Our dealers ask for a machine that keeps a private lawn short by itself and leaves the clippings on the grass.
We need a battery robotic lawn mower that works inside our buried boundary wire and charges at our dock.

1. Volume: 20,000 a year. Factory cost: at most 480 euros each, without the dock.
2. Cut: 280 mm wide, with 185 W at the blade. The user sets the height without tools, at least from 25 to 55 mm, in steps of 4 mm or less.
3. Drive: 0.4 m/s, also up a 40 % grass slope.
4. Battery: our stock pack, 28.8 V, 6.8 Ah, 194 Wh, 156 x 74 x 44 mm, 0.95 kg. Two hours of mowing on a charge.
5. Dock: it gives 27 V and 7 A through two contacts, 34 mm apart and 150 mm above the ground, that meet the mower's front. Recharged within two hours.
6. Size and mass: at most 850 x 600 x 300 mm, to fit our carton and pass under garden benches, and 16 kg, so that one person can carry it.
7. Safety: IEC 60335-2-107. Lifting the mower or pressing its stop control brings the blade to rest within 2 seconds.
8. Obstacles: it notices them at a push of 50 N or less, and turns away.
9. Rough handling: the carrying point holds 420 N with the mower hanging nose down, the stop control takes a 250 N blow, and any control turned by hand takes 5 N m.
10. Weather: outdoors all season in rain and sun, mowing from 5 to 40 °C, with dry electronics.
11. Operation: the user programs it on the machine, without a phone, and can steer it while walking at least 1 m behind it.
12. Service: the owner changes a worn blade without tools.

---

**What the slope asks**

The slope sizes the drive, so I start there. The limit is 16 kg and I budget 14, which weighs 137 N. On 40 %, or 21.8 degrees, gravity pulls back with 51 N. I allow a tenth of the load on the grass as rolling drag, another 13 N. Two driven wheels of 240 mm then need 64 x 0.12 / 2 = 3.8 N m each. A 42 mm brushless gearmotor with a 100:1 planetary gearbox gives 4.5 N m continuously and 8 at its peak. At 40 rpm the mower runs 0.50 m/s, and the climb takes 16 W from a 30 W motor.

Four driven wheels would grip better. But two more gearmotors at 0.82 kg and two more wheels with axles at about 0.7 kg, less the casters' 0.5 kg, bring 14 kg to 16.5. That misses the limit and costs two more motor drivers. I take two driven wheels behind and two swivelling casters in front, and steer by the difference in speed.

The battery lies 254 mm ahead of the axle and the main board behind it. I estimate the centre of gravity 74 mm ahead of the axle and 140 mm up, so the mower rears at arctan(74/140) = 28 degrees. That leaves 6 degrees on the slope, where the casters carry only about 6 % of the weight. There they would lift at 9.81 x (74 x 0.928 - 140 x 0.371) / 140 = 1.2 m/s², so the controller starts with 0.4 at most. Braking while it backs downhill tips it the same way, even without the controller, so the wheels' braking current must be limited to suit.

Each wheel hangs on a 12 mm stainless axle in two 6001 bearings, so the gearbox carries torque only. The bearings sit in a moulded housing that bolts to the chassis from outside. A brass Oldham coupler takes up the offset between gearbox and axle.

**One blade, raised on a steep ramp**

185 W at 3,150 rpm is 0.56 N m, which a 64 mm motor gives directly, without a belt. Two half-width blades would need a second motor with its driver, and would have to be staggered to leave no strip between them. The cost aim decides for one cranked bar of hardened steel. The mower is about 530 mm wide, so it leaves some 125 mm uncut along a wall. I accept that for the guard distance.

To change the height I move only the mowing unit. Raising the whole chassis by 40 mm would carry the charging contacts, 21 mm tall, off the dock's. A motor for the height loses on cost. A self-locking thread of 5 mm lead would take eight turns, and a scale on its knob would mean nothing. So a helical ramp under the knob rises 40 mm in 315 degrees, in 15 settings of 2.9 mm, from 20 to 60 mm.

So steep a ramp can run back. The unit weighs about 20 N, which turns the knob with 20 x 40 / 5.5 = 145 N mm. A 10 mm ball, pressed by 15 N into 7 mm holes at a radius of 33, holds about 480.

The unit slides on two 10 mm rods. Its weight hangs 77 mm ahead of them, the ramp lifts it 85 mm behind them, and the sleeves are 68 mm long. So it jams on the way up from a friction of 68 / (2 x 85) = 0.40, and stays hanging on the way down from 68 / (2 x 77) = 0.44. I use bushes with solid lubricant, inside the sealed room, and this needs a test after a season.

**A hood that feels**

A rigid hood with current sensing would be cheapest. But at rated torque the wheels push with 2 x 4.5 / 0.12 = 75 N before the current says much, against 50 allowed. So the hood floats on four mounts. Each has a stiff coil spring that leans and a plunger that rises 10 mm. I estimate 8.6 N per mm sideways for the four, and a bump trips at 4 mm, or 34 N. Driving down the slope, the hood's own 2.1 kg adds 8 N. Two rubber buffers catch what the springs don't.

Lifting the hood fully takes its weight and four springs at 11 N, 65 N in all, so the plungers rise before the wheels leave the ground.

Magnets on the plungers, the stop key and a key under the carrying grip work Hall switches through unpierced walls. The switches conduct only at rest, so a broken lead or a lost magnet reads as stop. Any that opens clears two latches, which brakes all three motors without the controller's help. Blade and disc have about 0.0019 kg m²; from 330 rad/s, 0.94 N m stops them in 0.7 s.

But for the console, the charging contacts and the isolator's key, everything electric lies in one tub under one lid, with a sponge seal, O-rings, a bellows round the blade motor and a membrane vent. Separate sealed boxes would need a gland at every cable between them; this needs two. The price is heat.

**Twenty thousand a year**

At this volume moulds pay, so tub, lid, hood, wheels and the blade motor's carrier are injection moulded. Most parts in the sun are ASA. The tub is PP-GF30, and highly loaded carriers are PA6-GF30. Moulding alone won't hold a bearing's grip of 0.08 mm, so those seats are moulded with stock and bored. Blade and caster forks are stamped, caster pins are headed, and only axles and couplers are turned. To save cost, one mould makes all four caster wheel halves, one Hall board serves in six places, and one spring serves both keys. Motors, bearings, seals, magnets and connectors are bought.

Cables run in slotted ribs to keyed plugs. The blade motor's lead has a bow for the height travel, and the console hangs on a coiled cable.

Assembly starts with the tub: isolator, caster bearings, gearmotors, axle units and bellows. Then come rods, height cam and mowing unit from above, and deck and blade from below. Battery and boards follow. The lid's leads are long enough to plug in with the lid held 140 mm up. Handle, wheels, casters, mounts and stop key come next, then the hood, on four screws, and last the knob, the console and the isolator's key. Reaching the battery means taking off the hood with its frame, the knob and the handle, and then 14 lid screws. Without an isolator the owner would change the blade with the battery live. So a key in the tub's floor, behind the deck, breaks the battery's positive line, at the cost of another seal. With the mower turned over it lies open to the hand, and the owner pulls it out before touching the blade.

**Against the list**

1. Cost: not costed, which must be done before release. One blade motor, the hand-set height and the shared parts serve it.
2. Cut: width and height met, with 280 mm, and 20 to 60 mm in steps of 2.9. The blade gets the motor's 185 W less the spindle seal's drag; that has to be measured, and the motor rated higher by as much.
3. Drive: 3.8 of 4.5 N m at 0.50 m/s by calculation. The drag of thick grass, and the grip on wet grass, which needs a friction of about 0.53, are to be tested.
4. Running time: 194 Wh at an estimated 78 W is 2.5 hours; to be tested.
5. Dock: contacts met, 34 mm apart and 139 to 160 mm up. At 5.5 A, 6.8 Ah takes 74 minutes plus the taper; to be tested. Whether the pack takes 5.5 A, and how warm, must be asked of the buyer.
6. Size and mass: size met, with about 732 x 530 x 270 mm. The 14 kg is a budget without the cooling plate; the parts' masses have to be added up.
7. Safety: 0.7 s by calculation; the standard is to be tested. The tilt sensor acts only through the controller. Should that hang as the mower tips over, the blade would spin in the open, so a separate tilt switch on the main board clears the latches too. It opens past 45 degrees, and counts only when open for 0.2 s, so the blade stands after 0.9 s. Whether jolts still trip it is to be tested. A bump on a slippery obstacle can briefly read as a lift, so the controller clears such a stop by itself if it was over in 0.3 s. It still lets the blade come to rest, and starts it only when the mower has backed away. Whether the hood settles that soon, with the braked mower still leaning on the obstacle, is to be tested.
8. Obstacles: 34 N, or 42 downhill, by estimate; to be tested.
9. Rough handling: to be tested. Over the 180 mm between its inner screws, the grip sees 420 x 180 / 4 = 18.9 N m, or about 8 MPa. The knob's 5 N m puts 185 N on the ramp's follower, 24 MPa. The stop key lands on two keels, which spare its pivots.
10. Weather: sealing is to be tested. Heat is a likely shortfall: I estimate the chassis 22 K above the air, so 62 °C on a 40 °C day without sun, and lithium cells are usually limited to 60. The mower will have to rest in such heat. That falls short of the 40 °C asked, so an aluminium plate in the tub's floor must cool the battery, with a heat-conducting pad in place of the foam between them; its size has to be worked out and tested, and it adds weight and a joint to seal. The model below doesn't have this plate yet, and can't be released without it. The blade motor, 40 K hotter still, would reach 102 °C, but its thermistor slows the mower from 100, so it needs a better path for its heat too.
11. Operation: the user programs it with the console's display and keys; the software is still to be tested. The console lifts out, and its cable reaches an estimated 1.25 m; to be tested. With the hands 0.8 m above the gland, that ends 0.83 m behind the tail; if the arms don't bridge the rest, the coil needs more turns.
12. Blade change: it needs no tools, only the isolator's key, a hand nut and two tabs that are pressed back while the nut is undone. Whether gloved hands manage that is to be tested.

design.py (build123d, millimetres) builds the pieces and their assembly, and ends with product, the parts list, where each made piece names the folder of its shop programs. Its other words: bodies: what moves as one, the first standing still; joins: how the copies of a body hold; joints: a tree, each at 0 in the pose drawn; holds_by: the pair that keeps a setting, or hand, or load; stops: copies that meet at the end of a range; loops: pins that close a linkage; followers: pushed along until they touch; rolls: how it runs on the floor; springs: their two ends; cables: drawn only; order: each copy with the way it comes from, and how far; show: about six seconds of the product at work; along: threaded on before the wire is fixed; slings: cloth or cord fast to two bodies; bends: pressed aside as the other moves; yearly: how many are made in a year; spec: the ratings, loads, sizes and flows of such a product; drives: what moves each axis. Part 1 of 4:

FILE: design.py
"""Robotic lawn mower with a 28 cm cut. The nose points to -y, its left is +x, and the origin lies under the drive axle."""

import math
from contextlib import contextmanager
from functools import cache

from build123d import *
from build123d.topology import SkipClean


# ---- Hood
WALL = 3
AXLE_Z = 120
RIM_Z = 93  # the hood's lower edge, behind the skirts
# Left half of the plan from nose to tail: x, y, and how far the wall has leaned in at SHOULDER_Z
PLAN = [(0, -433, 15), (70, -426, 14), (136, -400, 12), (188, -351, 11), (224, -282, 12), (247, -208, 14), (262, -130, 14), (267, -40, 11),
        (263, 50, 8), (248, 126, 9), (212, 203, 11), (157, 259, 21), (85, 285, 26), (0, 293, 26)]
SHOULDER_Z = 200
# Heights of the hood's top: each row is y, then z at each x of CROWN_X
CROWN_X = (0, 70, 140, 210, 280)
CROWN = [(-450, 137, 133, 112, 65, -14), (-400, 173, 168, 150, 107, 32), (-330, 200, 198, 183, 146, 75), (-240, 229, 227, 214, 179, 112),
         (-150, 249, 247, 235, 202, 134), (-60, 260, 257, 245, 211, 143), (30, 260, 257, 245, 213, 152), (120, 248, 245, 235, 208, 156),
         (210, 227, 225, 219, 199, 160), (330, 188, 190, 193, 190, 174)]
# Wheel arch: x, half its length, its height above the axle
ARCH = [(100, 150, 108), (145, 172, 136), (190, 175, 146), (225, 161, 145), (255, 143, 141), (285, 122, 134)]
ARCH_Y = -3
ARCH_R = 130  # the opening round the tyre
CREASE_R, SHOULDER_R = 6, 8
# Left half of the opening round the controls: x, y, corner radius
OPENING = [(0, -58, 26), (62, 36, 400), (112, 146, 400), (141, 228, 60), (126, 305, 2)]
OPENING_SILL, OPENING_FLARE = 124, 4.5
BEVEL_W, BEVEL_H = 4.5, 1.5  # half the wall stays as a blunt edge, where hands reach in

# ---- Top panel
PANEL_WALL = 2.5
PANEL = [(0, -380, 400), (86, -367, 38), (140, -248, 900), (180, -134, 60), (189, -10, 900), (187, 60, 22), (137, 108, 16), (75, 5, 500), (0, -98, 44)]
PANEL_X = (0, 55, 105, 145, 172, 200)
PANEL_TOP = [(-390, 184, 181, 174, 166, 159, 151), (-330, 206, 205, 198, 187, 180, 172), (-260, 228, 228, 222, 212, 203, 194), (-200, 245, 244, 238, 228, 218, 207),
             (-155, 254, 253, 247, 238, 227, 215), (-120, 259, 258, 253, 243, 235, 233), (-85, 263, 262, 257, 249, 252, 254), (-45, 264, 264, 258, 257, 264, 264),
             (0, 263, 265, 259, 261, 269, 268), (45, 269, 269, 256, 256, 263, 263), (85, 272, 268, 255, 245, 250, 255), (120, 273, 267, 255, 237, 233, 239)]
PANEL_BEVEL = 11

PANEL_SCREWS = [(48, -335), (138, -120), (162, 22)]
PANEL_SEAT = 9  # the panel's bosses stand in cups this far below the hood's top

# ---- Fittings on the hood
HOOD_SCREWS = [(129, -308, 182), (162, 120, 218)]  # x, y, floor of the well
WELL_D = 15
COMB_CELL, COMB_RIB, COMB_HIGH = 62, 1.6, 6  # honeycomb under the top
COMB_ROWS = [(0, -285, 4), (1, -254, 3)]  # column, first y, cells
SPRUE_AT, SPRUE_D = (70, -50), 10
NOSE_Z = 150
NOSE = [(-445, 101, 22.5), (-402, 93, 19), (-387, 48, 14)]  # the oval funnel: y, half width, half height
NOSE_LIP_Y, NOSE_LIP_RISE = -405, 6  # ahead of this the oval's top steps up, so that its upper lip ends blunt
FUNNEL_WALL = 2
FUNNEL_SCREW = (84, -386)
SKIRT_Z, SKIRT_TOP, SKIRT_PROUD = 55, 103, 3
TAIL_SKIRT = [(ARCH_R, 68), (310, 82), (310, 99), (260, 99), (240, 121), (205, 119), (ARCH_R, 104)]  # side view: y, z
FRONT_POSTS = [(124, -384, 142), (198, -285, 146), (230, -172, 158)]  # the skirts' screw posts: x, y, top
REAR_POSTS = [(218, 158, 170), (172, 212, 182)]

# ---- Thread-forming screws: pilot hole, clearance hole, boss
PILOT, CLEAR, BOSS = 3.4, 4.6, 8.4
SMALL_PILOT, SMALL_CLEAR, SMALL_BOSS = 2.3, 3.2, 6

# ---- Drive wheels, each about its own z, from the tyre's inner face
TYRE_X, TYRE_W, TYRE_R, TREAD_R, BARREL_R, DISC_R = 203, 48, 120, 116, 110, 92
LUGS, LUG_W = 20, 7
DISH_R, DISH_Z = 76, 36
CAP_R, CAP_RISE = 68, 13
CAP_LEGS, CAP_CATCH, CAP_NOTCH = [(26, 19), (26, -19)], -WALL - 0.1, (9, 1.4)
HUB_Z = 6
AXLE_D, DRIVE_PIN_D, DRIVE_PIN_L = 12, 5, 32

# ---- Chassis
FLOOR_Z, TUB_PART_Z, TUB_TOP, LID_Z = 91, 148, 154, 160  # tub's underside, its widest line and its rim; top of the lid's plate
INSIDE_Z, TUB_WALL = 95, 3.6
TUB = [(86, -348, 20), (92, -268, 30), (146, -236, 30), (160, -70, 100), (160, 100, 100), (146, 204, 22)]
LID_SCREWS = [(58, -357), (123, -259), (162, -160), (168, -52), (168, 55), (160, 160), (50, 213)]
LID_SCREW_OUT = 8.5
SEAL_W, SEAL_H = 3.5, 4.3  # sponge, squeezed to 3: solid rubber would bow the lid between its screws
BATTERY_Y, BATTERY_SIZE = -254, (156, 74, 44)  # 16 cells of 18 x 65 in two layers, with their board and case
PAD_SIZE, PAD_FREE, PAD_T = (120, 56), 3, 2  # foam: as cut, and as squeezed
STRAP_SCREWS = [(0, BATTERY_Y + s * (BATTERY_SIZE[1] / 2 + 10)) for s in (-1, 1)]
STRAP_Z = INSIDE_Z + BATTERY_SIZE[2] + 2 * PAD_T
FLOOR_RIBS = [((66, -115), (153, -115)), ((48, -161), (100, -188)), ((48, -69), (156, -45)), ((14, 74), (156, 74)), ((60, 30), (60, 110))]
LANE_Z, LANES = 147, {"blade": (49, 6), "drive": (62, 5), "power": (92, 5), "signal": (108, 3)}  # where the cables run along the tub: x, diameter
CABLE_COMBS = [(-115, ("power", "signal")), (74, ("blade", "drive", "power", "signal"))]  # slotted ribs that hold them: y, lanes
GLANDS = [(0, -322, LID_Z), (14, 162, LID_Z)]  # charging leads; console cable, which a spanner reaches through the stowage's drain
VENT_AT, SUMP_AT = (48, -322), (0, 150)
GLAND_RING, GLAND_RING_SEAT = (12, 1.5), (15.9, 1.15)  # O-ring under each gland and the vent; its recess
ISOLATOR_AT, ISOLATOR_D, ISOLATOR_THREAD, ISOLATOR_BACK = (-78, 93), 20, 10, 18  # in the tub's floor, where a hand reaches its key once the mower is turned over
ISOLATOR_RING, ISOLATOR_RING_SEAT = (20, 1.5), (23.9, 1.15)

# ---- Boards: centre and underside, size, screw holes
BOARD_T = 1.6
MAIN_AT, MAIN_SIZE = (0, 155, 104), (274, 76)
MAIN_HOLES = [(x, y) for x in (-131, 0, 131) for y in (-32, 32)]
COIL_AT, COIL_SIZE, COIL_HOLES = (0, -323, 104), (140, 28), [(-38, 0), (38, 0)]
HALL_SIZE, HALL_OFFSET, HALL_HOLES = (34, 32), (0, 11), [(-12, 0), (12, 0)]  # about the sensors
LIFT_BOARD_Z, BUMP_BOARD_Z = 126, 150
RADIO_AT, RADIO_HOLES = (-108, -88, 125), [(0, -18), (0, 18)]
# Sockets: x, y and turn on their boards
MOTOR_SOCKETS = {"left drive": (62, -29, 0), "right drive": (-62, -29, 0)}
BLADE_SOCKET, BATTERY_SOCKET, CHARGE_SOCKET, ISOLATOR_SOCKET = (-22, -29, 0), (-92, -29, 0), (92, -29, 0), (-78, -29, 0)
TILT_SWITCH_AT = (-60, 0)
SIGNAL_SOCKETS = {"front left lift": (130, -16, 90), "front right lift": (-130, -16, 90), "rear left lift": (117, -31, 0), "rear right lift": (-117, -31, 0), "stop key": (20, -31, 0),
                  "grip key": (37, -31, 0), "bump": (130, 0, 90), "coils": (-130, 16, 90)}
SERIAL_SOCKETS = {"console": (130, 16, 90), "radio": (-130, 0, 90)}  # these give 5 V, and have a fifth, blank way, so that no 3.3 V sensor's plug fits them
COIL_SOCKET, HALL_SOCKET = (-20, 0, 0), (0, 21, 0)
XH, MINI_FIT = (12.4, 5.75, 7, 9.8), (4.2, 9.6, 12.8, 22.8)  # JST XH, 4 ways: length; Mini-Fit Jr: pitch; then width, height, height when plugged
XH_5 = (14.9, *XH[1:])  # JST XH, 5 ways

# ---- Wheel drives, along x
MOTOR_FACE, PAD_FACE, RING_FACE = 155, 159, 171
GEARMOTOR_D, GEARMOTOR_L, GEARMOTOR_PILOT, GEARMOTOR_PCD = 42, 118, 25, 35
TANG_W, TANG_END, MOTOR_TANG = 6, 168, (157.5, 161.5)
COUPLER_D, COUPLER_GAP = 17, 0.3  # an Oldham coupler between gearbox and axle takes up their offset
RING_BORE, HOUSING_FLANGE = 46, (68, 54)
HOUSING_SCREWS = [(i * 27, j * 14) for i in (1, -1) for j in (1, -1)]  # y, and z from the axle
INNER_BEARING, OUTER_BEARING, AXLE_SEAL, HOUSING_END = 171, 190, 200, 207
AXLE_HEAD_D, AXLE_START, AXLE_END, DRIVE_PIN_X = 17, 164, TYRE_X + DISH_Z - WALL, 217
B6001, B608 = (12, 17.1, 28, 8), (8, 12.5, 22, 7)  # ISO 15 bearings: bore, inner ring, outside, width
SEAT_GRIP, AXLE_SEAL_D = 0.08, 30  # a seat is bored so much under what is pressed into it

# ---- Casters
CASTER_AT, TRAIL, CASTER_R, CASTER_W = (114, -318), 24, 38, 40
FORK_T, FORK_GAP, FORK_Z, FORK_WIDE = 3, 46.4, 79, 28
HUB_HALF, CLIP_PLAY = 19, 0.4
PIN_D, PIN_HEAD, SPACER_L = 7.95, (14, 3), 4
TOWER_Z = FORK_Z + FORK_T + SPACER_L

# ---- Mowing unit, from the cutting plane
BLADE_Y, CUT_Z, CUT_TRAVEL = -115, 40, 20
BLADE_R, BLADE_T, BLADE_CRANK, BLADE_W, BLADE_TIP_W = 140, 2, 13, 38, 50
CRANK_AT, CRANK_ANGLE, CRANK_BEND_R, EDGE_FROM, EDGE_ANGLE = 42, 30, 6, 84, 25
BLADE_BORE, BLADE_LUG_AT, BLADE_LUG_D = 16, 20, 8
DISC_D, DISC_Z, DISC_HUB_TOP, SPINDLE_FLATS = 190, BLADE_CRANK + BLADE_T, 27.5, 8
SPINDLE_WASHER = (10.1, 18, 1.5)  # spreads the nut's 1.9 kN over the disc's hub, at 12 MPa
NUT_R, NUT_FLOOR, NUT_NOTCHES, PAWL_RAMP = 29, BLADE_CRANK - 2.5, 18, 35
PAWL_CATCH = 1.2  # a tab that is pressed back so far stays clear of the deck's screws
DECK_R, DECK_Z, DECK_SCREW_R, DECK_RIM_Z = 158, 23, 35, -4  # the rim guards the blade to 4 below it
COMB_SLOTS, COMB_SLOT_W, COMB_STEP = 18, 10, 6  # too narrow for a finger
CUP_Z, CUP_D, ARM_Z, CUP_TOP = 37, 91.6, 118, 138
BLADE_MOTOR_D, BLADE_MOTOR_L, BLADE_MOTOR_PCD = 64, 75, 50
CUP_STEP, BELLOWS_FOOT = CUP_Z + WALL, (80, 2, 1.6)  # a flange that the deck squeezes against the cup's step: bore, thickness, and as squeezed
WELL_R, WELL_TOP, SPIGOT_R, SPIGOT_BEAD = 66, 136, 49.5, 0.2
ROD_AT, ROD_D, SLEEVE_Z, BUSH_L = (30, -38), 10, (88, 156), 6
ROD_Z, ROD_FLOAT = (INSIDE_Z + 1, 226), 0.6  # the right rod floats sideways in its sockets, so that the carrier can't bind

# ---- Height adjuster
KNOB_Y, KNOB_D, KNOB_Z, KNOB_TOP = 74, 68, 248.5, 265
SETTINGS, SETTING_STEP = 15, 22.5
KNOB_TURN = (SETTINGS - 1) * SETTING_STEP
RAMP_R, RAMP_W, SHOE_R, SHOE_Z = 27, 3.6, 4, 112
CAM_Z, CAM_DISC_R, DETENT_R, DETENT_HOLE, BALL_D = 123, 39.5, 33, 7, 10
JOURNAL_D, JOURNAL_Z, KNOB_FLATS = 16, 236, 11
KNOB_RING, KNOB_RING_Z, KNOB_PIN_D = (4.5, 1.5), 256, 4.7  # an O-ring in the shaft grips a pin of the knob, which pulls off
BALL_Z = CAM_Z - math.sqrt((BALL_D / 2) ** 2 - (DETENT_HOLE / 2) ** 2) - 0.02

# ---- Lid, stop key, handle
TOWER = [(90, -179, 10), (90, -148, 14), (63, -112, 40), (66, -28, 80), (106, 60, 200), (133, 150, 100), (133, 193, 14)]
TOWER_SIDE = [(-200, 100, 1), (260, 100, 1), (260, 197, 1), (128, 230, 400), (23, 244.5, 4), (23, 230, 1), (-118, 230, 100), (-200, 208, 1)]  # y, z, radius
SHELF_Z, KNOB_CONE_D, KNOB_CONE_Z, KNOB_BLEND, BAY_BLEND = 230, 62, 248, 6, 3
TYPE_PLATE, TYPE_PLATE_DEEP = [(42, 85, 4), (75, 86, 6), (87, 117, 4), (38, 116, 4)], 0.5
BUFFER_X, BUFFER_Z, BUFFER_D, BUFFER_H = 70, 201, 20, 12  # the frame meets two buffers just after a bump has tripped, and they take its last 1 J in 4 mm
KEY_BASE, KEY_PAD = [(0, -88, 22), (72, 21.5, 5)], [(0, -30, 6), (27, 16, 4)]
KEY_Z, KEY_BASE_TOP, KEY_TOP = 237, 243.5, 260
KEY_STUD_D, KEY_STUD_PITCH, KEY_STUD_ROWS = 2.6, 6.5, 5
KEY_PIVOT_Y, KEY_FOOT_Y, TRUNNION_D, TRUNNION_END, KEY_BEAM, KEY_KEEL = -44, -62, 6, 40.5, 27.7, 8
KEY_SCREW, KEY_SPRING_AT = (45.5, KEY_PIVOT_Y), (0, -9)
KEY_MAGNET, MAGNET_CUP_D, MAGNET_GAP, MAGNET_FLOOR = (0, -98), 12.5, 0.2, 1.2  # a tail lifts the magnet off its sensor when the key is pressed
KEY_SWING = round(math.degrees(math.asin((KEY_Z - SHELF_Z) / (KEY_BASE[1][1] - KEY_PIVOT_Y))), 2)
SADDLE_TOP = KEY_Z + TRUNNION_D / 2 + 0.1
APRON_Y, APRON_Z, CONTACT_X, CONTACT_SCREW_Y, CONTACT_T = -370, 134, 17, -361, 0.6
HANDLE_OUT = [(0, 275, 330), (104, 259, 50), (143, 219, 9)]
HANDLE_IN = [(0, 246, 330), (96, 232, 40), (126, 203, 9)]
HANDLE_Z, HANDLE_TOP, GRIP_HALF = 165, 194, 79
HANDLE_SCREWS, HANDLE_RIBS = [(90, 246), (119, 226)], (-56, -20, 20, 56)
GRIP_TOP = HANDLE_TOP + 3
# The grip key lies under the handle's grip: a hand that lifts the mower squeezes it, and its arm takes a magnet off a sensor under the lid
GRIP_KEY = [(0, 248.5, 330), (72, 238, 4), (72, 261, 4), (0, 272.5, 330)]
GRIP_KEY_Z, GRIP_KEY_WALL, GRIP_KEY_TRAVEL = (158, 166), 2.2, 6
GRIP_PLAY = 1  # lets the key rock by 4.2 degrees on its guides; it meets its stops at 3.7, so it can't wedge
GRIP_GUIDE, GRIP_GUIDE_Z, GRIP_SPRING_AT, GRIP_MAGNET, GRIP_ARM_W = (38, 254.5), (168.5, 182), (0, 257), (64, 178), 10

# ---- Hood mounts, from the top of the lid's plate
MOUNTS = [(120, -205), (138, 55)]
MOUNT_WELL_D, MOUNT_WELL_DEEP, MOUNT_SCREW, HOOD_LIFT, HOOD_FLOAT = 22, 26, 22, 10, 10
STEM_D, SPIGOT_D, SPIGOT_L, COLLAR_D = 14, 10.7, 3.5, 20
BOOT_WALL, BOOT_LIP_D, CAP_BEAD_D, CAP_BEAD_Z = 1.9, 15, 22, 5.2  # the boot hooks over the stud's collar with a lip, and under a bead of the cap
CAP_RING, CAP_RING_GROOVE = (25, 1.5), (25.1, 29.5, 1.15)  # keeps the well dry; its groove: bore, outside, depth
BEND_SPRING_Z, MOUNT_BALL_Z, MOUNT_BALL_D = (7, 27), 47, 11
TIE_Z, TIE_BALL_D, TIE_D, TIE_THREAD = sum(BEND_SPRING_Z) / 2, 6.4, 3.5, 9  # a ball-headed pin ties stud to plunger through the spring, and is the post's pivot
TIE_SHOULDER, TIE_WRAP = BEND_SPRING_Z[1] - SPIGOT_L, 33  # the plunger wraps the ball so many degrees past its middle
HOOD_LEAN = round(math.degrees(math.asin(HOOD_FLOAT / (MOUNT_BALL_Z - TIE_Z))), 1)
HOOD_SWAY = 15  # sideways, a hood that also slews meets the lid sooner
FRAME_Z, FRAME_DEEP, SOCKET_HOLE, FRAME_SPRUE = 209, 10, 17, (0, -202)
SOCKET_LIP_D, SOCKET_SEAT, SOCKET_CUP_D = 9.2, 44, 21  # each socket stands in a cup of the frame with its ball above the hole, so that a pull wedges its lip shut
SOCKET_FOOT = SOCKET_SEAT - WALL - 2
FRAME = [(102, -216, 8), (110, -240, 30), (118, -319, 10), (140, -319, 10), (135, -236, 30), (141, -205, 25), (135, -172, 60), (149, 24, 60), (159, 55, 60), (176, 127, 10),
         (154, 134, 10), (142, 84, 14), (118, 68, 16), (127, 24, 40), (112, -176, 30), (100, -194, 8)]
FRAME_KNEE = (-226, -296)
BUMP_AT, BUMP_MAGNET_Z = (45, -205), LID_Z + 4

# ---- Console, in its own plane: x, and y down its slope
CONSOLE_AT, CONSOLE_TILT = (0, 182, 218.5), 14
CONSOLE = [(95, -53, 15), (115, 32, 17), (55, 54, 200), (-55, 57, 200), (-113, 32, 20), (-88, -73, 32), (-44, -71, 30), (-18, -53, 30)]
CONSOLE_WALL, CONSOLE_SPLIT, CONSOLE_BOTTOM = 2.5, -10, -24
FASCIA = [(66, -41, 3), (72, -2, 3), (86, 1, 3), (93, 30, 4), (36, 44, 150), (-20, 47, 150), (-67, 38, 5), (-61, -4, 3), (-37, -12, 18), (-35, -41, 3)]
FASCIA_T, DISPLAY_AT, DISPLAY = 1, (15, 0), (80, 53)
RAIN_FIELD = [(54, 31, 1.5), (54, 36, 1.5), (24, 41.5, 120), (-24, 41.5, 120), (-54, 36.5, 1.5), (-54, 31, 1.5)]  # the rain sensor lies in the open, on the console's slope
RAIN_T, RAIN_LAP, RAIN_TAIL_AT, RAIN_TAIL_W, RAIN_PINS = 0.3, 1.5, (0, 42.2), 6, 2.5
PAD_AT, PAD_D = (-60, -31), 43
KEYS = [(-46, 13, 22, 26), (74, 16, 20, 20), (82, -26, 15, 16)]  # confirm, back, mow: x, y, width, length
CONFIRM_AT, CONFIRM_D = (-46, 9), 13
CONSOLE_BOARD = [(88, -47, 4), (105, 26, 4), (50, 49.3, 4), (-54, 49.6, 4), (-102, 26, 4), (-82, -57, 6), (-68, -66.5, 4), (-50, -66, 4), (-20, -47, 4)]
CONSOLE_BOARD_Z, SWITCH_H = -9.6, 5.1
CONSOLE_SCREWS = [(94, -4), (47, 44.6), (-51, 44.8), (-84, 10), (-62, -61), (-32, -47), (73, -42)]  # all round the gasket
TABS_X, TAB_W, TAB_L = (60, 10), 14, 3.5
STOW_AT, STOW_SIZE = (16, 168.5), (136, 38)
CORD_D, CORD_R, CORD_PITCH, CORD_TURNS = 3.5, 13, 3.6, 17.5  # the coiled cable reaches the hands of a user who walks behind the mower
CORD_AT, CORD_SPREAD = (46, 169, 175.5), (5.4, 21)  # where its axis starts; after so many turns, one opens by so much round the gland
GASKET_T, GASKET_FREE = 1, 1.5  # foam between the shells: as squeezed, and as cut
TOES_X, TOE_W, TOE_ROOF_Z = (35, -35), 12, 186  # two toes hook into the bay's rear wall and hold the console down
BRIDGE_SPAN, BRIDGE_Z, BARB_Y, BARB_H = 48, 189.7, 12.2, 1.2  # a barb clicks over the springy bridge above the stowage's drain
SEAT_MAGNET = (-72, 168, 196)  # tells the console that it is seated
MAGNET, MAGNET_SEAT = (8, 3), 8.1


# ======== Shapes that many pieces use

@contextmanager
def sculpted():
    """Leaves lofted faces unmerged, which keeps their edges simple."""
    before, SkipClean.clean = SkipClean.clean, False
    yield
    SkipClean.clean = before


def tan(degrees):
    return math.tan(math.radians(degrees))


def polar(r, degrees, centre=(0, 0)):
    return centre[0] + r * math.cos(math.radians(degrees)), centre[1] + r * math.sin(math.radians(degrees))


def both(points):
    """Each point and its twin on the other side."""
    return [(s * p[0], *p[1:]) for p in points for s in ((1, -1) if p[0] else (1,))]


def mirrored(half):
    """A whole outline, anticlockwise, from its +x half."""
    return [*half, *((-p[0], *p[1:]) for p in reversed(half) if p[0])]


def stretches(corners, grow=0.0):
    """The arcs and lines of an anticlockwise outline (x, y, corner radius), grown outward by grow; each as its points."""
    arcs = []
    for before, (x, y, r), after in zip([corners[-1], *corners], corners, [*corners[1:], corners[0]]):
        here = Vector(x, y)
        a, b = (here - Vector(before[:2])).normalized(), (Vector(after[:2]) - here).normalized()
        turn = math.atan2(a.cross(b).Z, a.dot(b))
        side = math.copysign(1, turn)
        out = [Vector(v.Y, -v.X) for v in (a, (a + b).normalized(), b)]
        radius = max(r + side * grow, 0.3)
        centre = here + out[1] * ((grow - side * radius) / math.cos(turn / 2))
        arcs.append([centre + v * (side * radius) for v in out])
    return [part for arc, following in zip(arcs, [*arcs[1:], arcs[0]]) for part in (arc, [arc[-1], following[0]])]


def outline(corners, z=0.0, grow=0.0):
    lifted = [[p + Vector(0, 0, z) for p in part] for part in stretches(corners, grow)]
    return Wire([Edge.make_three_point_arc(*p) if len(p) == 3 else Edge.make_line(*p) for p in lifted])


def oblong(length, width, r, at=(0, 0)):
    return [(at[0] + i * length / 2, at[1] + j * width / 2, r) for i, j in ((1, -1), (1, 1), (-1, 1), (-1, -1))]


def prism(corners, z0, z1, draft=1.0, grow=0.0):
    """The outline at z0, drawn to z1 with its sides leaning in by the draft."""
    return Solid.make_loft([outline(corners, z0, grow), outline(corners, z1, grow - abs(z1 - z0) * tan(draft))], ruled=True)


def peg(at, z0, z1, d, draft=1.0):
    """A round boss or core pin, d across at z0, that narrows toward z1."""
    base, high = Plane((at[0], at[1], z0), z_dir=(0, 0, z1 - z0)), abs(z1 - z0)
    return Solid.make_cone(d / 2, d / 2 - high * tan(draft), high, base) if draft else Solid.make_cylinder(d / 2, high, base)


def slab(z0, z1, reach=600):
    return Solid.make_box(2 * reach, 2 * reach, z1 - z0, Plane((-reach, -reach, z0)))


def turned(*points):
    """A profile of (r, z) revolved about z."""
    return Solid.revolve(Face(Wire.make_polygon([(r, 0, z) for r, z in points])), 360, Axis.Z)


def sideways(points, reach=400):
    """A side view of (y, z), drawn across the whole width."""
    return Solid.extrude(Face(Wire.make_polygon([(-reach, y, z) for y, z in points])), (2 * reach, 0, 0))


def across(corners, grow=0.0, reach=400):
    """A side view with rounded corners (y, z, radius), drawn across the whole width."""
    return Solid.extrude(Plane.YZ.offset(-reach) * Face(outline(corners, 0, grow)), (2 * reach, 0, 0))


def rib(a, b, z0, z1, thick=2.0, draft=0.5):
    """A rib from a to b that is thick at z0 and narrows toward z1."""
    a, b = Vector(a[:2]), Vector(b[:2])
    along = (b - a).normalized()
    side, lean = Vector(-along.Y, along.X), abs(z1 - z0) * tan(draft)
    ring = lambda z, d: Wire.make_polygon([p + Vector(0, 0, z) + side * s * (thick / 2 - d) for p, s in ((a + along * d, -1), (b - along * d, -1), (b - along * d, 1), (a + along * d, 1))])
    return Solid.make_loft([ring(z0, 0), ring(z1, lean)], ruled=True)


def ring(bore, outside, z0, z1):
    return turned((bore / 2, z0), (outside / 2, z0), (outside / 2, z1), (bore / 2, z1))


def hexagon(flats, z0, z1):
    return Solid.extrude(Face(Wire.make_polygon([(*polar(flats / math.sqrt(3), 60 * k), z0) for k in range(6)])), (0, 0, z1 - z0))


def flatted(d, flats, z0, z1, draft=0.0):
    """A round with two flats that face +-y."""
    return peg((0, 0), z0, z1, d, draft) & rib((-d, 0), (d, 0), z0, z1, flats, draft)


def shifted(shape, x=0.0, y=0.0, z=0.0):
    return shape.moved(Location((x, y, z)))


def round_ends(solid, end, radius):
    """The solid with the rim of its top (-1) or bottom (0) rounded."""
    return solid.fillet(radius, solid.faces().sort_by(Axis.Z)[end].edges())


def fair(stations, heights, count):
    """Points at even steps on the fair curve through these heights."""
    curve = Edge.make_spline(list(zip(stations, heights)), parameters=list(map(float, stations))).geom_adaptor()
    return [Vector(curve.Value(stations[0] + (stations[-1] - stations[0]) * k / count)) for k in range(count + 1)]


@cache
def surface(xs, rows, depth=0.0):
    """The smooth symmetric surface through a table of heights, or the one that lies depth below it."""
    if depth:
        top, steps = surface(xs, rows), [k / 24 for k in range(25)]
        down = -math.copysign(depth, top.normal_at(0.5, 0.5).Z)
        grid = [[top.position_at(u, v) + top.normal_at(u, v) * down for v in steps] for u in steps]
    else:
        across = [fair([-x for x in xs[:0:-1]] + list(xs), zs[:0:-1] + zs, 24) for _, *zs in rows]
        grid = [[(column[0].X, p.X, p.Y) for p in fair([row[0] for row in rows], [q.Y for q in column], 24)] for column in zip(*across)]
    return Face.make_surface_from_array_of_points(grid, tol=0.1, min_deg=3, max_deg=5)


def under(face):
    return Solid.extrude(face, (0, 0, -400))


def height(shapes, x, y):
    """The highest point of these faces or solids above (x, y)."""
    return max(p.Z for shape in shapes for p, _ in shape.find_intersection_points(Axis((x, y, 0), (0, 0, 1))))


def draped(corners, levels):
    """A solid through copies of one outline. Each level is (grow, z), or (grow, z above, the shapes that it lies on)."""
    wires = []
    for grow, z, *ground in levels:
        edges = []
        for edge in outline(corners, 0, grow).edges():
            points = [edge.position_at(k / 4) for k in range(5)]
            edges.append(Edge.make_spline([(p.X, p.Y, z + (height(ground, p.X, p.Y) if ground else 0)) for p in points], parameters=[0, 1, 2, 3, 4]))
        wires.append(Wire(edges))
    return Solid.make_loft(wires, ruled=True)


# ======== Hood

def crown(depth=0.0):
    return surface(CROWN_X, tuple(CROWN), depth)


def plan_ring(z, inset, lean=0.0):
    """The hood's plan at height z, moved in by inset and by that share of each point's lean."""
    points = mirrored(PLAN)
    run = [0.0]
    for a, b in zip(points, [*points[1:], points[0]]):
        run.append(run[-1] + math.dist(a[:2], b[:2]))
    plan = Edge.make_spline([p[:2] for p in points], periodic=True, parameters=run)
    inward = [Vector(0, 0, 1).cross(plan.tangent_at(Vector(p[:2]))) for p in points]
    return Wire([Edge.make_spline([Vector(x, y, z) + n * (inset + lean * most) for (x, y, most), n in zip(points, inward)], periodic=True, parameters=run)])


@cache
def flanks(depth=0.0):
    """What the hood's side wall encloses; it leans in more as it rises."""
    shares = [(z, (z - RIM_Z) / (SHOULDER_Z - RIM_Z)) for z in (RIM_Z - 13 * bool(depth), 190, 290)]
    return Solid.make_loft([plan_ring(z, depth, 0.6 * t + 0.4 * t * t) for z, t in shares])


@cache
def arches(depth=0.0):
    rings = [Wire([Edge.make_ellipse(long - depth, high - depth, Plane((x, ARCH_Y, AXLE_Z), x_dir=(0, 1, 0), z_dir=(1, 0, 0)))]) for x, long, high in ARCH]
    left = Solid.make_loft(rings)
    return left, left.mirror(Plane.YZ)


@cache
def hood_top(depth=0.0):
    """Crown and arches, blended along their creases and a little wider than the hood."""
    with sculpted(), BuildPart() as top:
        add(under(crown(depth)))
        add(arches(depth))
        add(flanks(-8), mode=Mode.INTERSECT)
        creases = [e for e in top.edges() if (e @ 0.5).Z > SHOULDER_Z and 140 < abs((e @ 0.5).X) < 230 and 50 < abs((e @ 0.5).Y) < 150]
        fillet(creases, CREASE_R + depth)
    return top.part


@cache
def hood_body(depth=0.0):
    """The hood as one solid, or the room that lies depth inside it."""
    with sculpted(), BuildPart() as body:
        add(hood_top(depth))
        add(flanks(depth), mode=Mode.INTERSECT)
        side = max(body.faces().filter_by(lambda f: f.geom_type != GeomType.PLANE), key=lambda f: f.bounding_box().size.Y)
        fillet([e for e in side.edges() if e.bounding_box().min.Z > AXLE_Z], SHOULDER_R - depth)
    return body.part


def oval_ring(y, wide, high, rise=0.0):
    return Wire([Edge.make_ellipse(wide, high + rise / 2, Plane((0, y, NOSE_Z + rise / 2), x_dir=(1, 0, 0), z_dir=(0, 1, 0)))])


def oval(rows, grow=0.0):
    return Solid.make_loft([oval_ring(y, wide + grow, high + grow) for y, wide, high in rows], ruled=True)


def nose_hole():
    (y0, wide0, high0), (y1, wide1, high1) = NOSE[:2]
    lip = (NOSE_LIP_Y - y0) / (y1 - y0)
    stations = ((-1.2, NOSE_LIP_RISE), (lip - 0.02, NOSE_LIP_RISE), (lip, 0), (1.2, 0))
    return Solid.make_loft([oval_ring(y0 + k * (y1 - y0), wide0 - 0.3 + k * (wide1 - wide0), high0 - 0.3 + k * (high1 - high0), rise) for k, rise in stations], ruled=True)


def wheel_openings():
    side = Face(Wire([Edge.make_three_point_arc((0, -ARCH_R + 1, AXLE_Z + 5), (0, 0, AXLE_Z + ARCH_R), (0, ARCH_R - 1, AXLE_Z + 5)),
                      *Wire.make_polygon([(0, ARCH_R - 1, AXLE_Z + 5), (0, ARCH_R + 3, RIM_Z - 13), (0, -ARCH_R - 3, RIM_Z - 13), (0, -ARCH_R + 1, AXLE_Z + 5)], close=False).edges()]))
    return [Solid.extrude(side.moved(Location((s * 235, 0, 0))), (s * 50, 0, 0)) for s in (1, -1)]


def panel_seats():
    return [(x, y, round(height([crown(), *arches()], x, y)) - PANEL_SEAT) for x, y in both(PANEL_SCREWS)]


def honeycomb():
    """The ribs under the hood's top, reaching up into its wall."""
    pitch = COMB_CELL * math.sqrt(3) / 2
    cells = both([(column * pitch, y + k * COMB_CELL) for column, y, count in COMB_ROWS for k in range(count)])
    cell = lambda at, flats: [(*polar(flats / math.sqrt(3), 60 * k, at), 2) for k in range(6)]
    level = lambda at: height([crown()], *at) - WALL
    with BuildSketch() as plan:
        with Locations(cells):
            RegularPolygon(COMB_CELL / 2 + 1.3, 6, major_radius=False)
    with sculpted(), BuildPart() as ribs:
        extrude(plan.sketch.clean().face().moved(Location((0, 0, 265))), amount=-80, taper=0.5)
        add([prism(cell(at, COMB_CELL - COMB_RIB), level(at) - 40, level(at) + 60, 0.6, grow=0.42) for at in cells], mode=Mode.SUBTRACT)
        add(under(crown(WALL + COMB_HIGH)), mode=Mode.SUBTRACT)
    return ribs.part


@cache
def hood_outside():
    with sculpted(), BuildPart() as outside:
        add(hood_body())
        bevel = [(OPENING_FLARE, -BEVEL_H, crown()), (OPENING_FLARE + BEVEL_W * 1.8, BEVEL_H * 0.8, crown()), (OPENING_FLARE + BEVEL_W * 2.2, 290)]
        add(draped(mirrored(OPENING), [(-4, OPENING_SILL), *bevel]), mode=Mode.SUBTRACT)
        wells = both(HOOD_SCREWS)
        add([peg((x, y), z, z + 30, WELL_D - 1, -2) for x, y, z in wells] + [peg((x, y), z, z + 25, BOSS + 1.5, -2) for x, y, z in panel_seats()], mode=Mode.SUBTRACT)
        add([peg((x, y), z + 1, z - WALL - 1, CLEAR + 0.2) for x, y, z in wells + panel_seats()], mode=Mode.SUBTRACT)
    return outside.part


@cache
def hood_inside():
    with sculpted(), BuildPart() as room:
        add(hood_body(WALL))
        add(honeycomb(), mode=Mode.SUBTRACT)
        add([peg((x, y), z - WALL, z + 30, WELL_D + 4, -2) for x, y, z in both(HOOD_SCREWS)], mode=Mode.SUBTRACT)
        add([peg((x, y), z - WALL, z + 25, BOSS + 6, -2) for x, y, z in panel_seats()], mode=Mode.SUBTRACT)
        bosses = both([*FRONT_POSTS, *REAR_POSTS, (*FUNNEL_SCREW, NOSE_Z + 1.5)])
        add([peg((x, y), z, z + 45, BOSS - 0.6, -0.7) for x, y, z in bosses], mode=Mode.SUBTRACT)
        add([peg((x, y), z - 1, height([crown(WALL)], x, y) - 2, PILOT + 0.1, 0.5) for x, y, z in bosses])
        add(wheel_openings())
    return room.part


def make_hood():
    with sculpted(), BuildPart() as hood:
        add(hood_outside())
        add(hood_inside(), mode=Mode.SUBTRACT)
        add(nose_hole(), mode=Mode.SUBTRACT)
        add([peg(p, 240, 270, SPRUE_D, 0) for p in both([SPRUE_AT])], mode=Mode.SUBTRACT)  # the sprues are drilled away
    return hood.part


def panel_top(depth=0.0):
    return surface(PANEL_X, tuple(PANEL_TOP), depth)


def panel_border():
    """The panel's outline and bevel, as a plug that reaches down through the hood."""
    return draped(mirrored(PANEL), [(2, 150), (0, 1.6, crown(), *arches()), (-PANEL_BEVEL * 1.7, 3.5, panel_top()), (-PANEL_BEVEL * 1.7 - 1, 290)])


@cache
def panel_room():
    with sculpted(), BuildPart() as room:
        add(prism(mirrored(PANEL), 140, 280, 1, grow=-5))
        add(under(panel_top(PANEL_WALL)), mode=Mode.INTERSECT)
        add(shifted(panel_border(), z=-PANEL_WALL), mode=Mode.INTERSECT)  # the wall follows the bevel
    return room.part


def panel_bed():
    """The hood as the panel's border lies on it, with room for the bosses."""
    return hood_top().moved(Location((0, 0, 0.15))).cut(*[peg((x, y), z - 1, z + 30, BOSS + 3, 0) for x, y, z in panel_seats()])


def panel_bosses():
    posts = [peg((x, y), z, z + 30, BOSS - 0.4, -1).cut(peg((x, y), z - 1, z + 11, PILOT + 0.1, 0.5)) for x, y, z in panel_seats()]
    return Compound(posts) & under(panel_top(1))


def make_top_panel():
    with sculpted(), BuildPart() as panel:
        add(under(panel_top()))
        add(panel_room(), mode=Mode.SUBTRACT)
        add(panel_bosses())
        add(panel_border(), mode=Mode.INTERSECT)
        add(panel_bed(), mode=Mode.SUBTRACT)
    return panel.part


def funnel_outside():
    x, y = FUNNEL_SCREW
    ear = [(40, y - 12), (x + 9, y - 22), (x + 7, y + 6), (x + 2.6, y + 6), (x + 2.3, y - 2.4), (x - 2.3, y - 2.4), (x - 2.6, y + 6), (x - 8, y + 6), (40, y)]
    with BuildPart() as ears:  # forked, to slide under their screws
        with BuildSketch(Plane.XY.offset(NOSE_Z)):
            Polygon(*ear, align=None)
            mirror(about=Plane.YZ)
        extrude(amount=2, both=True)
        add(sideways([(y + dy, NOSE_Z + s * (1.5 - dy * tan(0.6))) for dy, s in ((-30, -1), (10, -1), (10, 1), (-30, 1))]), mode=Mode.INTERSECT)
    return oval([NOSE[0], (NOSE[1][0] + 1.5, *NOSE[1][1:]), (NOSE[2][0] + 2, *NOSE[2][1:])], FUNNEL_WALL).fuse(*ears.solids())


def funnel_bore():
    return oval([*NOSE, (NOSE[2][0] + 10, NOSE[2][1] - 0.5, NOSE[2][2] - 0.5)])


def funnel_seat():
    return shifted(hood_body(WALL), y=0.15, z=-0.15)


def make_nose_funnel():
    with sculpted(), BuildPart() as funnel:
        add(funnel_outside())
        add(funnel_bore(), mode=Mode.SUBTRACT)
        add(funnel_seat(), mode=Mode.INTERSECT)
    return funnel.part


def band(*levels):
    """A solid through rings of the hood's plan; each level is (z, inset)."""
    return Solid.make_loft([plan_ring(z, inset) for z, inset in levels], ruled=True)


def skirt(side_view, posts):
    """A bumper wall with a shelf under the hood's rim, a lip outside it, and posts that reach up to the hood's bosses."""
    top = max(z for _, z in side_view)
    with sculpted(), BuildPart() as bumper:
        add(band((SKIRT_Z - 1, 1.2 - SKIRT_PROUD), (RIM_Z - 1.5, -SKIRT_PROUD), (top + 1, 0.03 * (top - RIM_Z) + 0.4 - SKIRT_PROUD)))
        add(band((SKIRT_Z - 2, 3.2 - SKIRT_PROUD), (RIM_Z - WALL, 3.8 - SKIRT_PROUD)), mode=Mode.SUBTRACT)
        add(band((RIM_Z - 0.2, -0.2), (top + 2, -0.6)), mode=Mode.SUBTRACT)
        shelf = band((RIM_Z - 5, 9), (RIM_Z + 1, 9))
        add(shelf.cut(*[peg((x, y), RIM_Z - 6, RIM_Z + 2, 44, 0) for x, y, _ in posts]), mode=Mode.SUBTRACT)
        add(sideways(side_view), mode=Mode.INTERSECT)
        add([peg((x, y), z, RIM_Z - 1, 13, -1) for x, y, z in posts])
        add(skirt_post_cores(posts), mode=Mode.SUBTRACT)
    return bumper.part


def skirt_post_cores(posts):
    return [peg((x, y), z - WALL, RIM_Z - 5, 9, -1).fuse(peg((x, y), z - WALL - 1, z + 1, CLEAR + 0.2)) for x, y, z in posts]


def make_front_skirt():
    return skirt([(-460, SKIRT_Z), (-ARCH_R + 2, SKIRT_Z), (-ARCH_R + 3, RIM_Z - 1.5), (-ARCH_R - 3, SKIRT_TOP + 2), (-460, SKIRT_TOP)], both(FRONT_POSTS))


def make_rear_skirt():
    return skirt([(ARCH_R + 4, TAIL_SKIRT[0][1]), *TAIL_SKIRT[1:-1], (ARCH_R + 4, TAIL_SKIRT[-1][1]), (ARCH_R + 2, RIM_Z - 1.5)], both(REAR_POSTS))


# ======== Drive wheels

def wheel_room():
    """What lies inside the middle of the wheel's wall."""
    face = TYRE_W - 5
    return turned((0, -1), (BARREL_R - 1.2, -1), (BARREL_R - 2, face - 4.2), (BARREL_R - 4.8, face - 1.5), (DISC_R - 1.5, face - 1.5), (DISC_R - 1.6, TYRE_W - 3), (DISC_R - 6.3, TYRE_W - 3),
                  (DISH_R + 0.7, DISH_Z - 1.5), (0, DISH_Z - 1.5))


def make_wheel():
    face = TYRE_W - 5  # the tyre's side wall lies on this
    with BuildPart() as wheel:
        add(turned((0, DISH_Z), (DISH_R, DISH_Z), (DISC_R - 7, TYRE_W - 1.5), (DISC_R - 5, TYRE_W - 1.5), (DISC_R - 4.5, TYRE_W), (DISC_R - 0.2, TYRE_W), (DISC_R, face),
                   (BARREL_R - 4, face), (BARREL_R - 0.6, face - 3.5), (BARREL_R, 0), (BARREL_R - 2.4, 0), (BARREL_R - 3.5, face - 5), (BARREL_R - 5.5, face - WALL),
                   (DISC_R - 3, face - WALL), (DISC_R - 3.2, TYRE_W - 4.5), (DISC_R - 5.5, TYRE_W - 4.5), (DISH_R + 1.5, DISH_Z - WALL), (0, DISH_Z - WALL)))
        add(peg((0, 0), DISH_Z - 1, HUB_Z, AXLE_D + 7.6))  # hub, ribs and pin pocket
        spoke = rib((AXLE_D / 2 + 2, 0), (BARREL_R, 0), TYRE_W, HUB_Z + 10, 2.4) & wheel_room()
        add([spoke.rotate(Axis.Z, 36 * k + 18) for k in range(10)])
        add(prism(oblong(DRIVE_PIN_L + 7, DRIVE_PIN_D + 6.6, 3), DISH_Z - 1, HUB_Z, 0.7))
        add(prism(oblong(DRIVE_PIN_L + 1, DRIVE_PIN_D + 0.3, 1), HUB_Z - 1, DISH_Z - WALL, 0.5), mode=Mode.SUBTRACT)
        add(peg((0, 0), HUB_Z - 1, DISH_Z - WALL, AXLE_D + 0.2, 0), mode=Mode.SUBTRACT)
        add(peg((0, 0), DISH_Z - WALL - 1, DISH_Z + 1, 5.5, 0), mode=Mode.SUBTRACT)
        add([prism(oblong(3, 8.6, 0.4, (x - math.copysign(1.45, x), y)), DISH_Z + 1, DISH_Z - WALL - 1, 0) for x, y in both(CAP_LEGS)], mode=Mode.SUBTRACT)
    return wheel.part


def make_tyre():
    mid, face = TYRE_W / 2, TYRE_W - 5
    with BuildPart() as tyre:
        add(turned((DISC_R, face), (DISC_R - 0.2, TYRE_W), (TREAD_R - 8, TYRE_W), (TREAD_R - 3.5, TYRE_W - 1.8), (TREAD_R - 1, TYRE_W - 6), (TREAD_R, mid), (TREAD_R - 1, 2),
                   (TREAD_R - 2.5, 0), (BARREL_R, 0), (BARREL_R - 0.6, face - 3.5), (BARREL_R - 4, face)))
        for way, half_step in ((1, 0), (-1, 0.5)):
            lug = prism(oblong(7, LUG_W, 1, (TYRE_R - 3.5, 0)), mid, mid + way * (mid - 4), 2)
            add([lug.rotate(Axis.Z, 360 * (k + half_step) / LUGS) for k in range(LUGS)])
    return tyre.part


def cap_dome(r, depth, foot):
    """What lies inside radius r and depth below the cap's crown, down to z = foot."""
    crest = lambda at: (at, CAP_RISE - depth - (CAP_RISE - 3.5) * (at / CAP_R) ** 2)
    with BuildPart() as dome:
        with BuildSketch(Plane.XZ):
            with BuildLine():
                Polyline(crest(6), (0, crest(6)[1]), (0, foot), (r + 0.2, foot), crest(r))
                Spline(*[crest(6 + (r - 6) * k / 4) for k in range(5)])
            make_face()
        revolve(axis=Axis.Z)
    return dome.part


def cap_notch():
    """Takes a screwdriver's blade, to prise the cap off."""
    return rib((CAP_R - 4, 0), (CAP_R + 2, 0), -1, CAP_NOTCH[1], CAP_NOTCH[0], 3)


def make_wheel_cap():
    with BuildPart() as cap:
        add(cap_dome(CAP_R, 0, 0))
        add([peg(polar(64, a), 1.5, 20, 84, -3).cut(cap_dome(CAP_R + 5, 0.8, -5)) for a in (70, 250)], mode=Mode.SUBTRACT)
        add([cap_dome(CAP_R - 2.2, 2.8, -1), cap_notch()], mode=Mode.SUBTRACT)
        for x, y in both(CAP_LEGS):  # snap legs
            s = math.copysign(1, x)
            hook = [(-1.4, 10), (0.62, 10), (0.52, 0), (0, 0), (0, CAP_CATCH), (0.5, CAP_CATCH - 0.3), (0.47, CAP_CATCH - 0.8), (-0.5, CAP_CATCH - 3.5), (-1.2, CAP_CATCH - 3.5)]
            add(Solid.extrude(Face(Wire.make_polygon([(x + s * u, y - 5, z) for u, z in hook])), (0, 10, 0)) & rib((x - 5, y), (x + 5, y), 9.2, -8, 8.2, 0.6))
    return cap.part


# ======== Chassis

def lid_screws():
    """Each screw of the lid, and the point of the tub's wall that its boss is tied to."""
    wall = outline(mirrored(TUB))
    pairs = [(Vector(p), wall.closest_points(Vertex(*p, 0))[0]) for p in both(LID_SCREWS)]
    return [(tuple(q + (p - q).normalized() * LID_SCREW_OUT)[:2], tuple(q - (p - q).normalized() * 1.5)[:2]) for p, q in pairs]


# The sensor boards: those of the four hood mounts stand on the tub's floor; those of stop key, grip key and bump hang face down under the lid
LIFT_PLACES = [Location((x, y, LIFT_BOARD_Z), math.copysign(90, x)) for x, y in both(MOUNTS)]
KEY_PLACES = [Location((*KEY_MAGNET, SHELF_Z - WALL), (0, 180, 0)), Location((*GRIP_MAGNET, LID_Z - WALL), (180, 0, 0))]
BUMP_PLACE = Location(Plane((*BUMP_AT, BUMP_BOARD_Z), x_dir=(0, 1, 0), z_dir=(0, 0, -1)))


def board_posts():
    """x, y and top of each post that a board stands on in the tub."""
    boards = [(Location(MAIN_AT), MAIN_HOLES), (Location(COIL_AT), COIL_HOLES), (Location(RADIO_AT), RADIO_HOLES), *[(place, HALL_HOLES) for place in LIFT_PLACES]]
    return [tuple((place * Location(hole)).position) for place, holes in boards for hole in holes]


def side_place(s, x):
    """A place on the axle, x from the middle on side s, with its z pointing outward and its x along the mower."""
    return Location(Plane((s * x, 0, AXLE_Z), x_dir=(0, s, 0), z_dir=(s, 0, 0)))


def motor_screws(pcd):
    return [polar(pcd / 2, 45 + 90 * k) for k in range(4)]


def drive_seat_holes():
    """What the side core forms in a drive's seat, in the coordinates of side_place(s, 0)."""
    return [peg((0, 0), PAD_FACE, RING_FACE + 1, RING_BORE + 0.1, -0.6), peg((0, 0), RING_FACE - 1.5, RING_FACE + 1, RING_BORE + 5.2, 0), peg((0, 0), MOTOR_FACE - 1, PAD_FACE + 1, GEARMOTOR_PILOT + 0.1, 0),
            *[peg(p, MOTOR_FACE - 1, PAD_FACE + 1, 4.5, 0) for p in motor_screws(GEARMOTOR_PCD)], *[peg(p, RING_FACE + 1, PAD_FACE - 0.5, PILOT + 0.1, 0.5) for p in HOUSING_SCREWS]]


def bearing_seat(at, mouth, way, bearing, stock=0.0):
    """The seat of a bearing's outer ring, from its mouth this way along z, with a lead-in. It is moulded with stock on its wall, and bored."""
    r, deep = (bearing[2] - SEAT_GRIP) / 2, bearing[3]
    profile = [(0, -1), (r + 0.5, -1), (r + 0.5, 0), (r - stock, 0.5 + stock), (r - stock, deep), (0, deep)]
    return shifted(turned(*[(u, mouth + way * v) for u, v in profile]), *at)


def rod_sockets(z0, z1):
    (x, y), d = ROD_AT, ROD_D + 0.1
    return [peg((x, y), z0, z1, d, 0), prism(oblong(d + ROD_FLOAT, d, d / 2 - 0.1, (-x, y)), z0, z1, 0)]


def cable_comb(y, lanes, s):
    places = [(s * LANES[name][0], LANES[name][1]) for name in lanes]
    comb = rib((places[0][0] - s * 7, y), (places[-1][0] + s * 6, y), INSIDE_Z - 1, TUB_TOP + 1, 2.8)
    return comb.cut(*[rib((x, y - 3), (x, y + 3), LANE_Z - d / 2 - 2, TUB_TOP + 2, d + 0.2, -0.6) for x, d in places])


def tub_top_holes(stock=0.0):
    """Blind holes and seats that open upward."""
    towers = both([CASTER_AT])
    return [*[peg(p, LID_Z - 2, LID_Z - 21, PILOT + 0.1, 0.5) for p, _ in lid_screws()],
            *[bearing_seat(p, TUB_PART_Z, -1, B608, stock) for p in towers], *[peg(p, TUB_PART_Z - 1, 117, 20.6, 0.6) for p in towers]]


def tub_well():
    """The hollow under the tub for the motor cup, with the spigot that carries the bellows: a cone leads its collar over a bead."""
    low, bead = WELL_TOP - WALL, SPIGOT_R + SPIGOT_BEAD
    return shifted(turned((0, FLOOR_Z - 1), (WELL_R - 2.2, FLOOR_Z - 1), (WELL_R - WALL, low), (SPIGOT_R + 0.1, low), (SPIGOT_R, low - 5), (bead, low - 5.9), (bead - 0.05, low - 6.4),
                          (SPIGOT_R - 0.7, low - 8), (SPIGOT_R - 2.3, low - 8), (SPIGOT_R - 2.6, WELL_TOP + 1), (0, WELL_TOP + 1)), y=BLADE_Y)


def tub_floor_cores():
    """Blind hollows from below, in the cam's pivot and the posts of the battery strap."""
    pivot = peg((0, KNOB_Y), FLOOR_Z - 1, CAM_Z - WALL, 16).fuse(peg((0, KNOB_Y), CAM_Z - 4, CAM_Z + 5, 9))
    return [pivot, *[peg(p, FLOOR_Z - 1, STRAP_Z - 19.5, 4.6, 0.5) for p in STRAP_SCREWS]]


def handle_post_cores():
    return [peg(p, HANDLE_Z - WALL, TUB_PART_Z - 25, 9, -1).fuse(peg(p, HANDLE_Z - 4, HANDLE_Z + 1, CLEAR + 0.2)) for p in both(HANDLE_SCREWS)]

def make_tub(stock=0.0):
    plan, blade, knob, detent = mirrored(TUB), (0, BLADE_Y), (0, KNOB_Y), (0, KNOB_Y + DETENT_R)
    root, half_long, half_wide = INSIDE_Z - 1, BATTERY_SIZE[0] / 2 + 1.6, BATTERY_SIZE[1] / 2 + 1.6
    with BuildPart() as tub:
        add([round_ends(prism(plan, TUB_PART_Z, FLOOR_Z), 0, 5), prism(plan, TUB_PART_Z, TUB_TOP, 2)])
        # Outside: the lid's bosses, caster towers, handle brackets and the seats of the drives
        outside = []
        for p, wall in lid_screws():
            outside += [peg(p, TUB_PART_Z, LID_Z - WALL, BOSS + 0.2), peg(p, TUB_PART_Z, TUB_PART_Z - 12, BOSS + 0.2), rib(p, wall, TUB_PART_Z, TUB_PART_Z - 11, WALL)]
        for s in (1, -1):
            x, y = s * CASTER_AT[0], CASTER_AT[1]
            outside += [peg((x, y), TUB_PART_Z, TOWER_Z, 28.4, 0.5), rib((x, y + 3), (s * 86, y + 3), TUB_PART_Z, TUB_PART_Z - WALL, 26, 1)]
            outside += [rib((x, y + dy), (s * 84, y + wall_dy), TUB_PART_Z, FLOOR_Z + 6, 3.4) for dy, wall_dy in ((-10, -12), (8, 30))]
            for u, v in HANDLE_SCREWS:
                p, wall = (s * u, v), (s * u, TUB[-1][1] - 2.6)
                outside += [peg(p, TUB_PART_Z, HANDLE_Z, 14), peg(p, TUB_PART_Z, TUB_PART_Z - 20, 14), rib(p, wall, TUB_PART_Z, TUB_PART_Z - WALL, 13, 1)]
                outside += [rib((p[0] + d, v), (p[0] + d, wall[1]), TUB_PART_Z, TUB_PART_Z - 19, 2.6) for d in (-5, 5)]
            outside += [side_place(s, 0) * solid for solid in (peg((0, 0), MOTOR_FACE + 1, RING_FACE, 55, 0.6), *[peg(p, MOTOR_FACE + 1, RING_FACE, 9.4, 0.6) for p in HOUSING_SCREWS])]
        add(outside)
        add(round_ends(prism(plan, TUB_TOP + 1, INSIDE_Z, grow=-TUB_WALL), 0, 2), mode=Mode.SUBTRACT)
        add([peg(blade, root, WELL_TOP, 2 * WELL_R + 1.5), peg(SUMP_AT, FLOOR_Z + 1, TOWER_Z, 38, 30)])
        add([tub_well(), peg(SUMP_AT, INSIDE_Z + 1, TOWER_Z + 4, 33, 30)], mode=Mode.SUBTRACT)
        # Inside: drafted motor pads, each with two square lands under the screws; ribs, battery cradle, posts and sockets
        land = motor_screws(GEARMOTOR_PCD)[0][0]
        inside = [rib((s * (MOTOR_FACE + 1.7), -23), (s * (MOTOR_FACE + 1.7), 23), root, AXLE_Z + 23, 3, 0.6) for s in (1, -1)]
        inside += [rib((s * (MOTOR_FACE + 1), y - 3.5), (s * (MOTOR_FACE + 1), y + 3.5), root, AXLE_Z + land + 4, 2, 0) for s in (1, -1) for y in (land, -land)]
        inside += [rib((s * a[0], a[1]), (s * b[0], b[1]), root, INSIDE_Z + 8) for a, b in FLOOR_RIBS for s in (1, -1)]
        inside += [rib((s * half_long, BATTERY_Y - 22), (s * half_long, BATTERY_Y + 22), root, INSIDE_Z + 22, 2.2) for s in (1, -1)]
        inside += [rib((s * 14, BATTERY_Y + t * half_wide), (s * 62, BATTERY_Y + t * half_wide), root, INSIDE_Z + 22, 2.2) for s in (1, -1) for t in (1, -1)]
        inside += [peg(p, STRAP_Z, root, BOSS - 0.4, -0.5) for p in STRAP_SCREWS] + [peg((x, y), z, root, SMALL_BOSS, -0.5) for x, y, z in board_posts()]
        inside += [peg(p, CUT_Z - CUT_TRAVEL + SLEEVE_Z[0] - 1.2, root, ROD_D + 5.5, -1) for p in both([ROD_AT])]
        inside += [peg(knob, CAM_Z, root, 20, -1), peg(knob, CAM_Z - 1, CAM_Z + 8, 13.8, 0.5), peg(detent, CAM_Z - 0.7, root, BALL_D + 4.5, -0.5)]
        add(inside + [cable_comb(y, lanes, s) for y, lanes in CABLE_COMBS for s in (1, -1)])
        holes = [peg(p, STRAP_Z + 1, STRAP_Z - 17, PILOT + 0.1, 0.5) for p in STRAP_SCREWS] + [peg((x, y), z + 1, max(z - 18, INSIDE_Z), SMALL_PILOT + 0.1, 0.5) for x, y, z in board_posts()]
        holes += rod_sockets(INSIDE_Z + 15, ROD_Z[0]) + [peg(detent, INSIDE_Z, CAM_Z, BALL_D - 0.15, -0.5)]
        holes += [peg(ISOLATOR_AT, FLOOR_Z - 1, top, d, 0) for top, d in ((INSIDE_Z + 1, ISOLATOR_D + 0.2), (FLOOR_Z + ISOLATOR_RING_SEAT[1], ISOLATOR_RING_SEAT[0]))]
        holes += tub_floor_cores() + [bearing_seat(p, TOWER_Z, 1, B608, stock) for p in both([CASTER_AT])] + [peg(p, TOWER_Z + 1, 117, 20.6, 0.6) for p in both([CASTER_AT])]
        add(holes + tub_top_holes(stock) + handle_post_cores() + [side_place(s, 0) * hole for s in (1, -1) for hole in drive_seat_holes()], mode=Mode.SUBTRACT)
    return tub.part


def band_round(plan, z0, z1, inner, outer, draft=0.0):
    """A wall that follows an outline, between two distances from it."""
    return prism(plan, z0, z1, draft, outer).cut(prism(plan, z0, z1, -draft, inner))


def make_lid_seal():
    with BuildPart() as seal:
        add(band_round(mirrored(TUB), LID_Z - WALL - SEAL_H, LID_Z - WALL, -(TUB_WALL + SEAL_W) / 2, (SEAL_W - TUB_WALL) / 2))
    return seal.part


CONSOLE_PLACE = Location(CONSOLE_AT, (-CONSOLE_TILT, 0, 0))


def console_bay(grow=0.0):
    """The bay that the console lies in: upright walls, a sloping floor, open to the rear."""
    squash = math.cos(math.radians(CONSOLE_TILT))
    front = [(x, CONSOLE_AT[1] + y * squash - 2, r) for x, y, r in (*CONSOLE[5:], CONSOLE[0])]
    plan = [*front, (120, 238, 2), (-118, 238, 2)]
    floor = CONSOLE_PLACE * slab(CONSOLE_BOTTOM - grow, 80, 200)
    return prism(plan, 165, 260, -1.5, grow=grow + 0.2) & floor


def tab_pockets(reach=0.0):
    """Level pockets in the bay's front wall that take the console's two tabs."""
    front = CONSOLE[0][1]
    tip, root = [(CONSOLE_PLACE * Location((0, y, z))).position for y, z in ((front - TAB_L, CONSOLE_SPLIT), (front + 1, CONSOLE_SPLIT - 2.5))]
    return [rib((x, tip.Y - 0.15), (x, root.Y + 8 + reach), root.Z - 0.2, tip.Z + 0.2, TAB_W + 0.8, 0) for x in TABS_X]


def bay_windows(reach=0.0):
    """Openings from the stowage through the rear wall: its drain, under the latch's bridge, and one for each toe."""
    near, far = STOW_AT[1] + STOW_SIZE[1] / 2 - 2, TOWER[-1][1] + 1 + reach
    return [rib((0, near), (0, far), LID_Z, BRIDGE_Z, BRIDGE_SPAN, 0), *[rib((x, near), (x, far), TOE_ROOF_Z - 6, TOE_ROOF_Z, TOE_W + 1, 0) for x in TOES_X]]


def lid_tower(depth=0.0):
    """The raised middle of the lid, or the room that lies depth inside it."""
    with BuildPart() as tower:
        add(prism(mirrored(TOWER), LID_Z - 2 - 2 * depth, 250, 2, grow=-depth * 0.93))
        add(across(TOWER_SIDE, -depth), mode=Mode.INTERSECT)
        add(peg((0, KNOB_Y), KNOB_CONE_Z - depth, 225, KNOB_CONE_D - 1.6 * depth, -16))
        if not depth:
            fillet(tower.edges(Select.NEW), KNOB_BLEND)
        add(console_bay(depth), mode=Mode.SUBTRACT)
        if not depth:
            fillet([e for e in tower.edges(Select.NEW) if e.bounding_box().min.Z > 211 and e.bounding_box().min.Y < TOWER[-1][1] - 5], BAY_BLEND)
    return tower.part


def lid_pockets(grow=0.0):
    """The wells of the hood mounts and the stowage for the console's cable."""
    wells = [peg(p, LID_Z - MOUNT_WELL_DEEP - grow, LID_Z + (-1 if grow else 1), MOUNT_WELL_D + 2 * grow, -0.5) for p in both(MOUNTS)]
    return [*wells, prism(oblong(*STOW_SIZE, 8, STOW_AT), LID_Z - grow, 215, -1, grow=grow)]


def lid_board_posts(places=(*KEY_PLACES, BUMP_PLACE)):
    return [tuple((place * Location(hole)).position) for place in places for hole in HALL_HOLES]
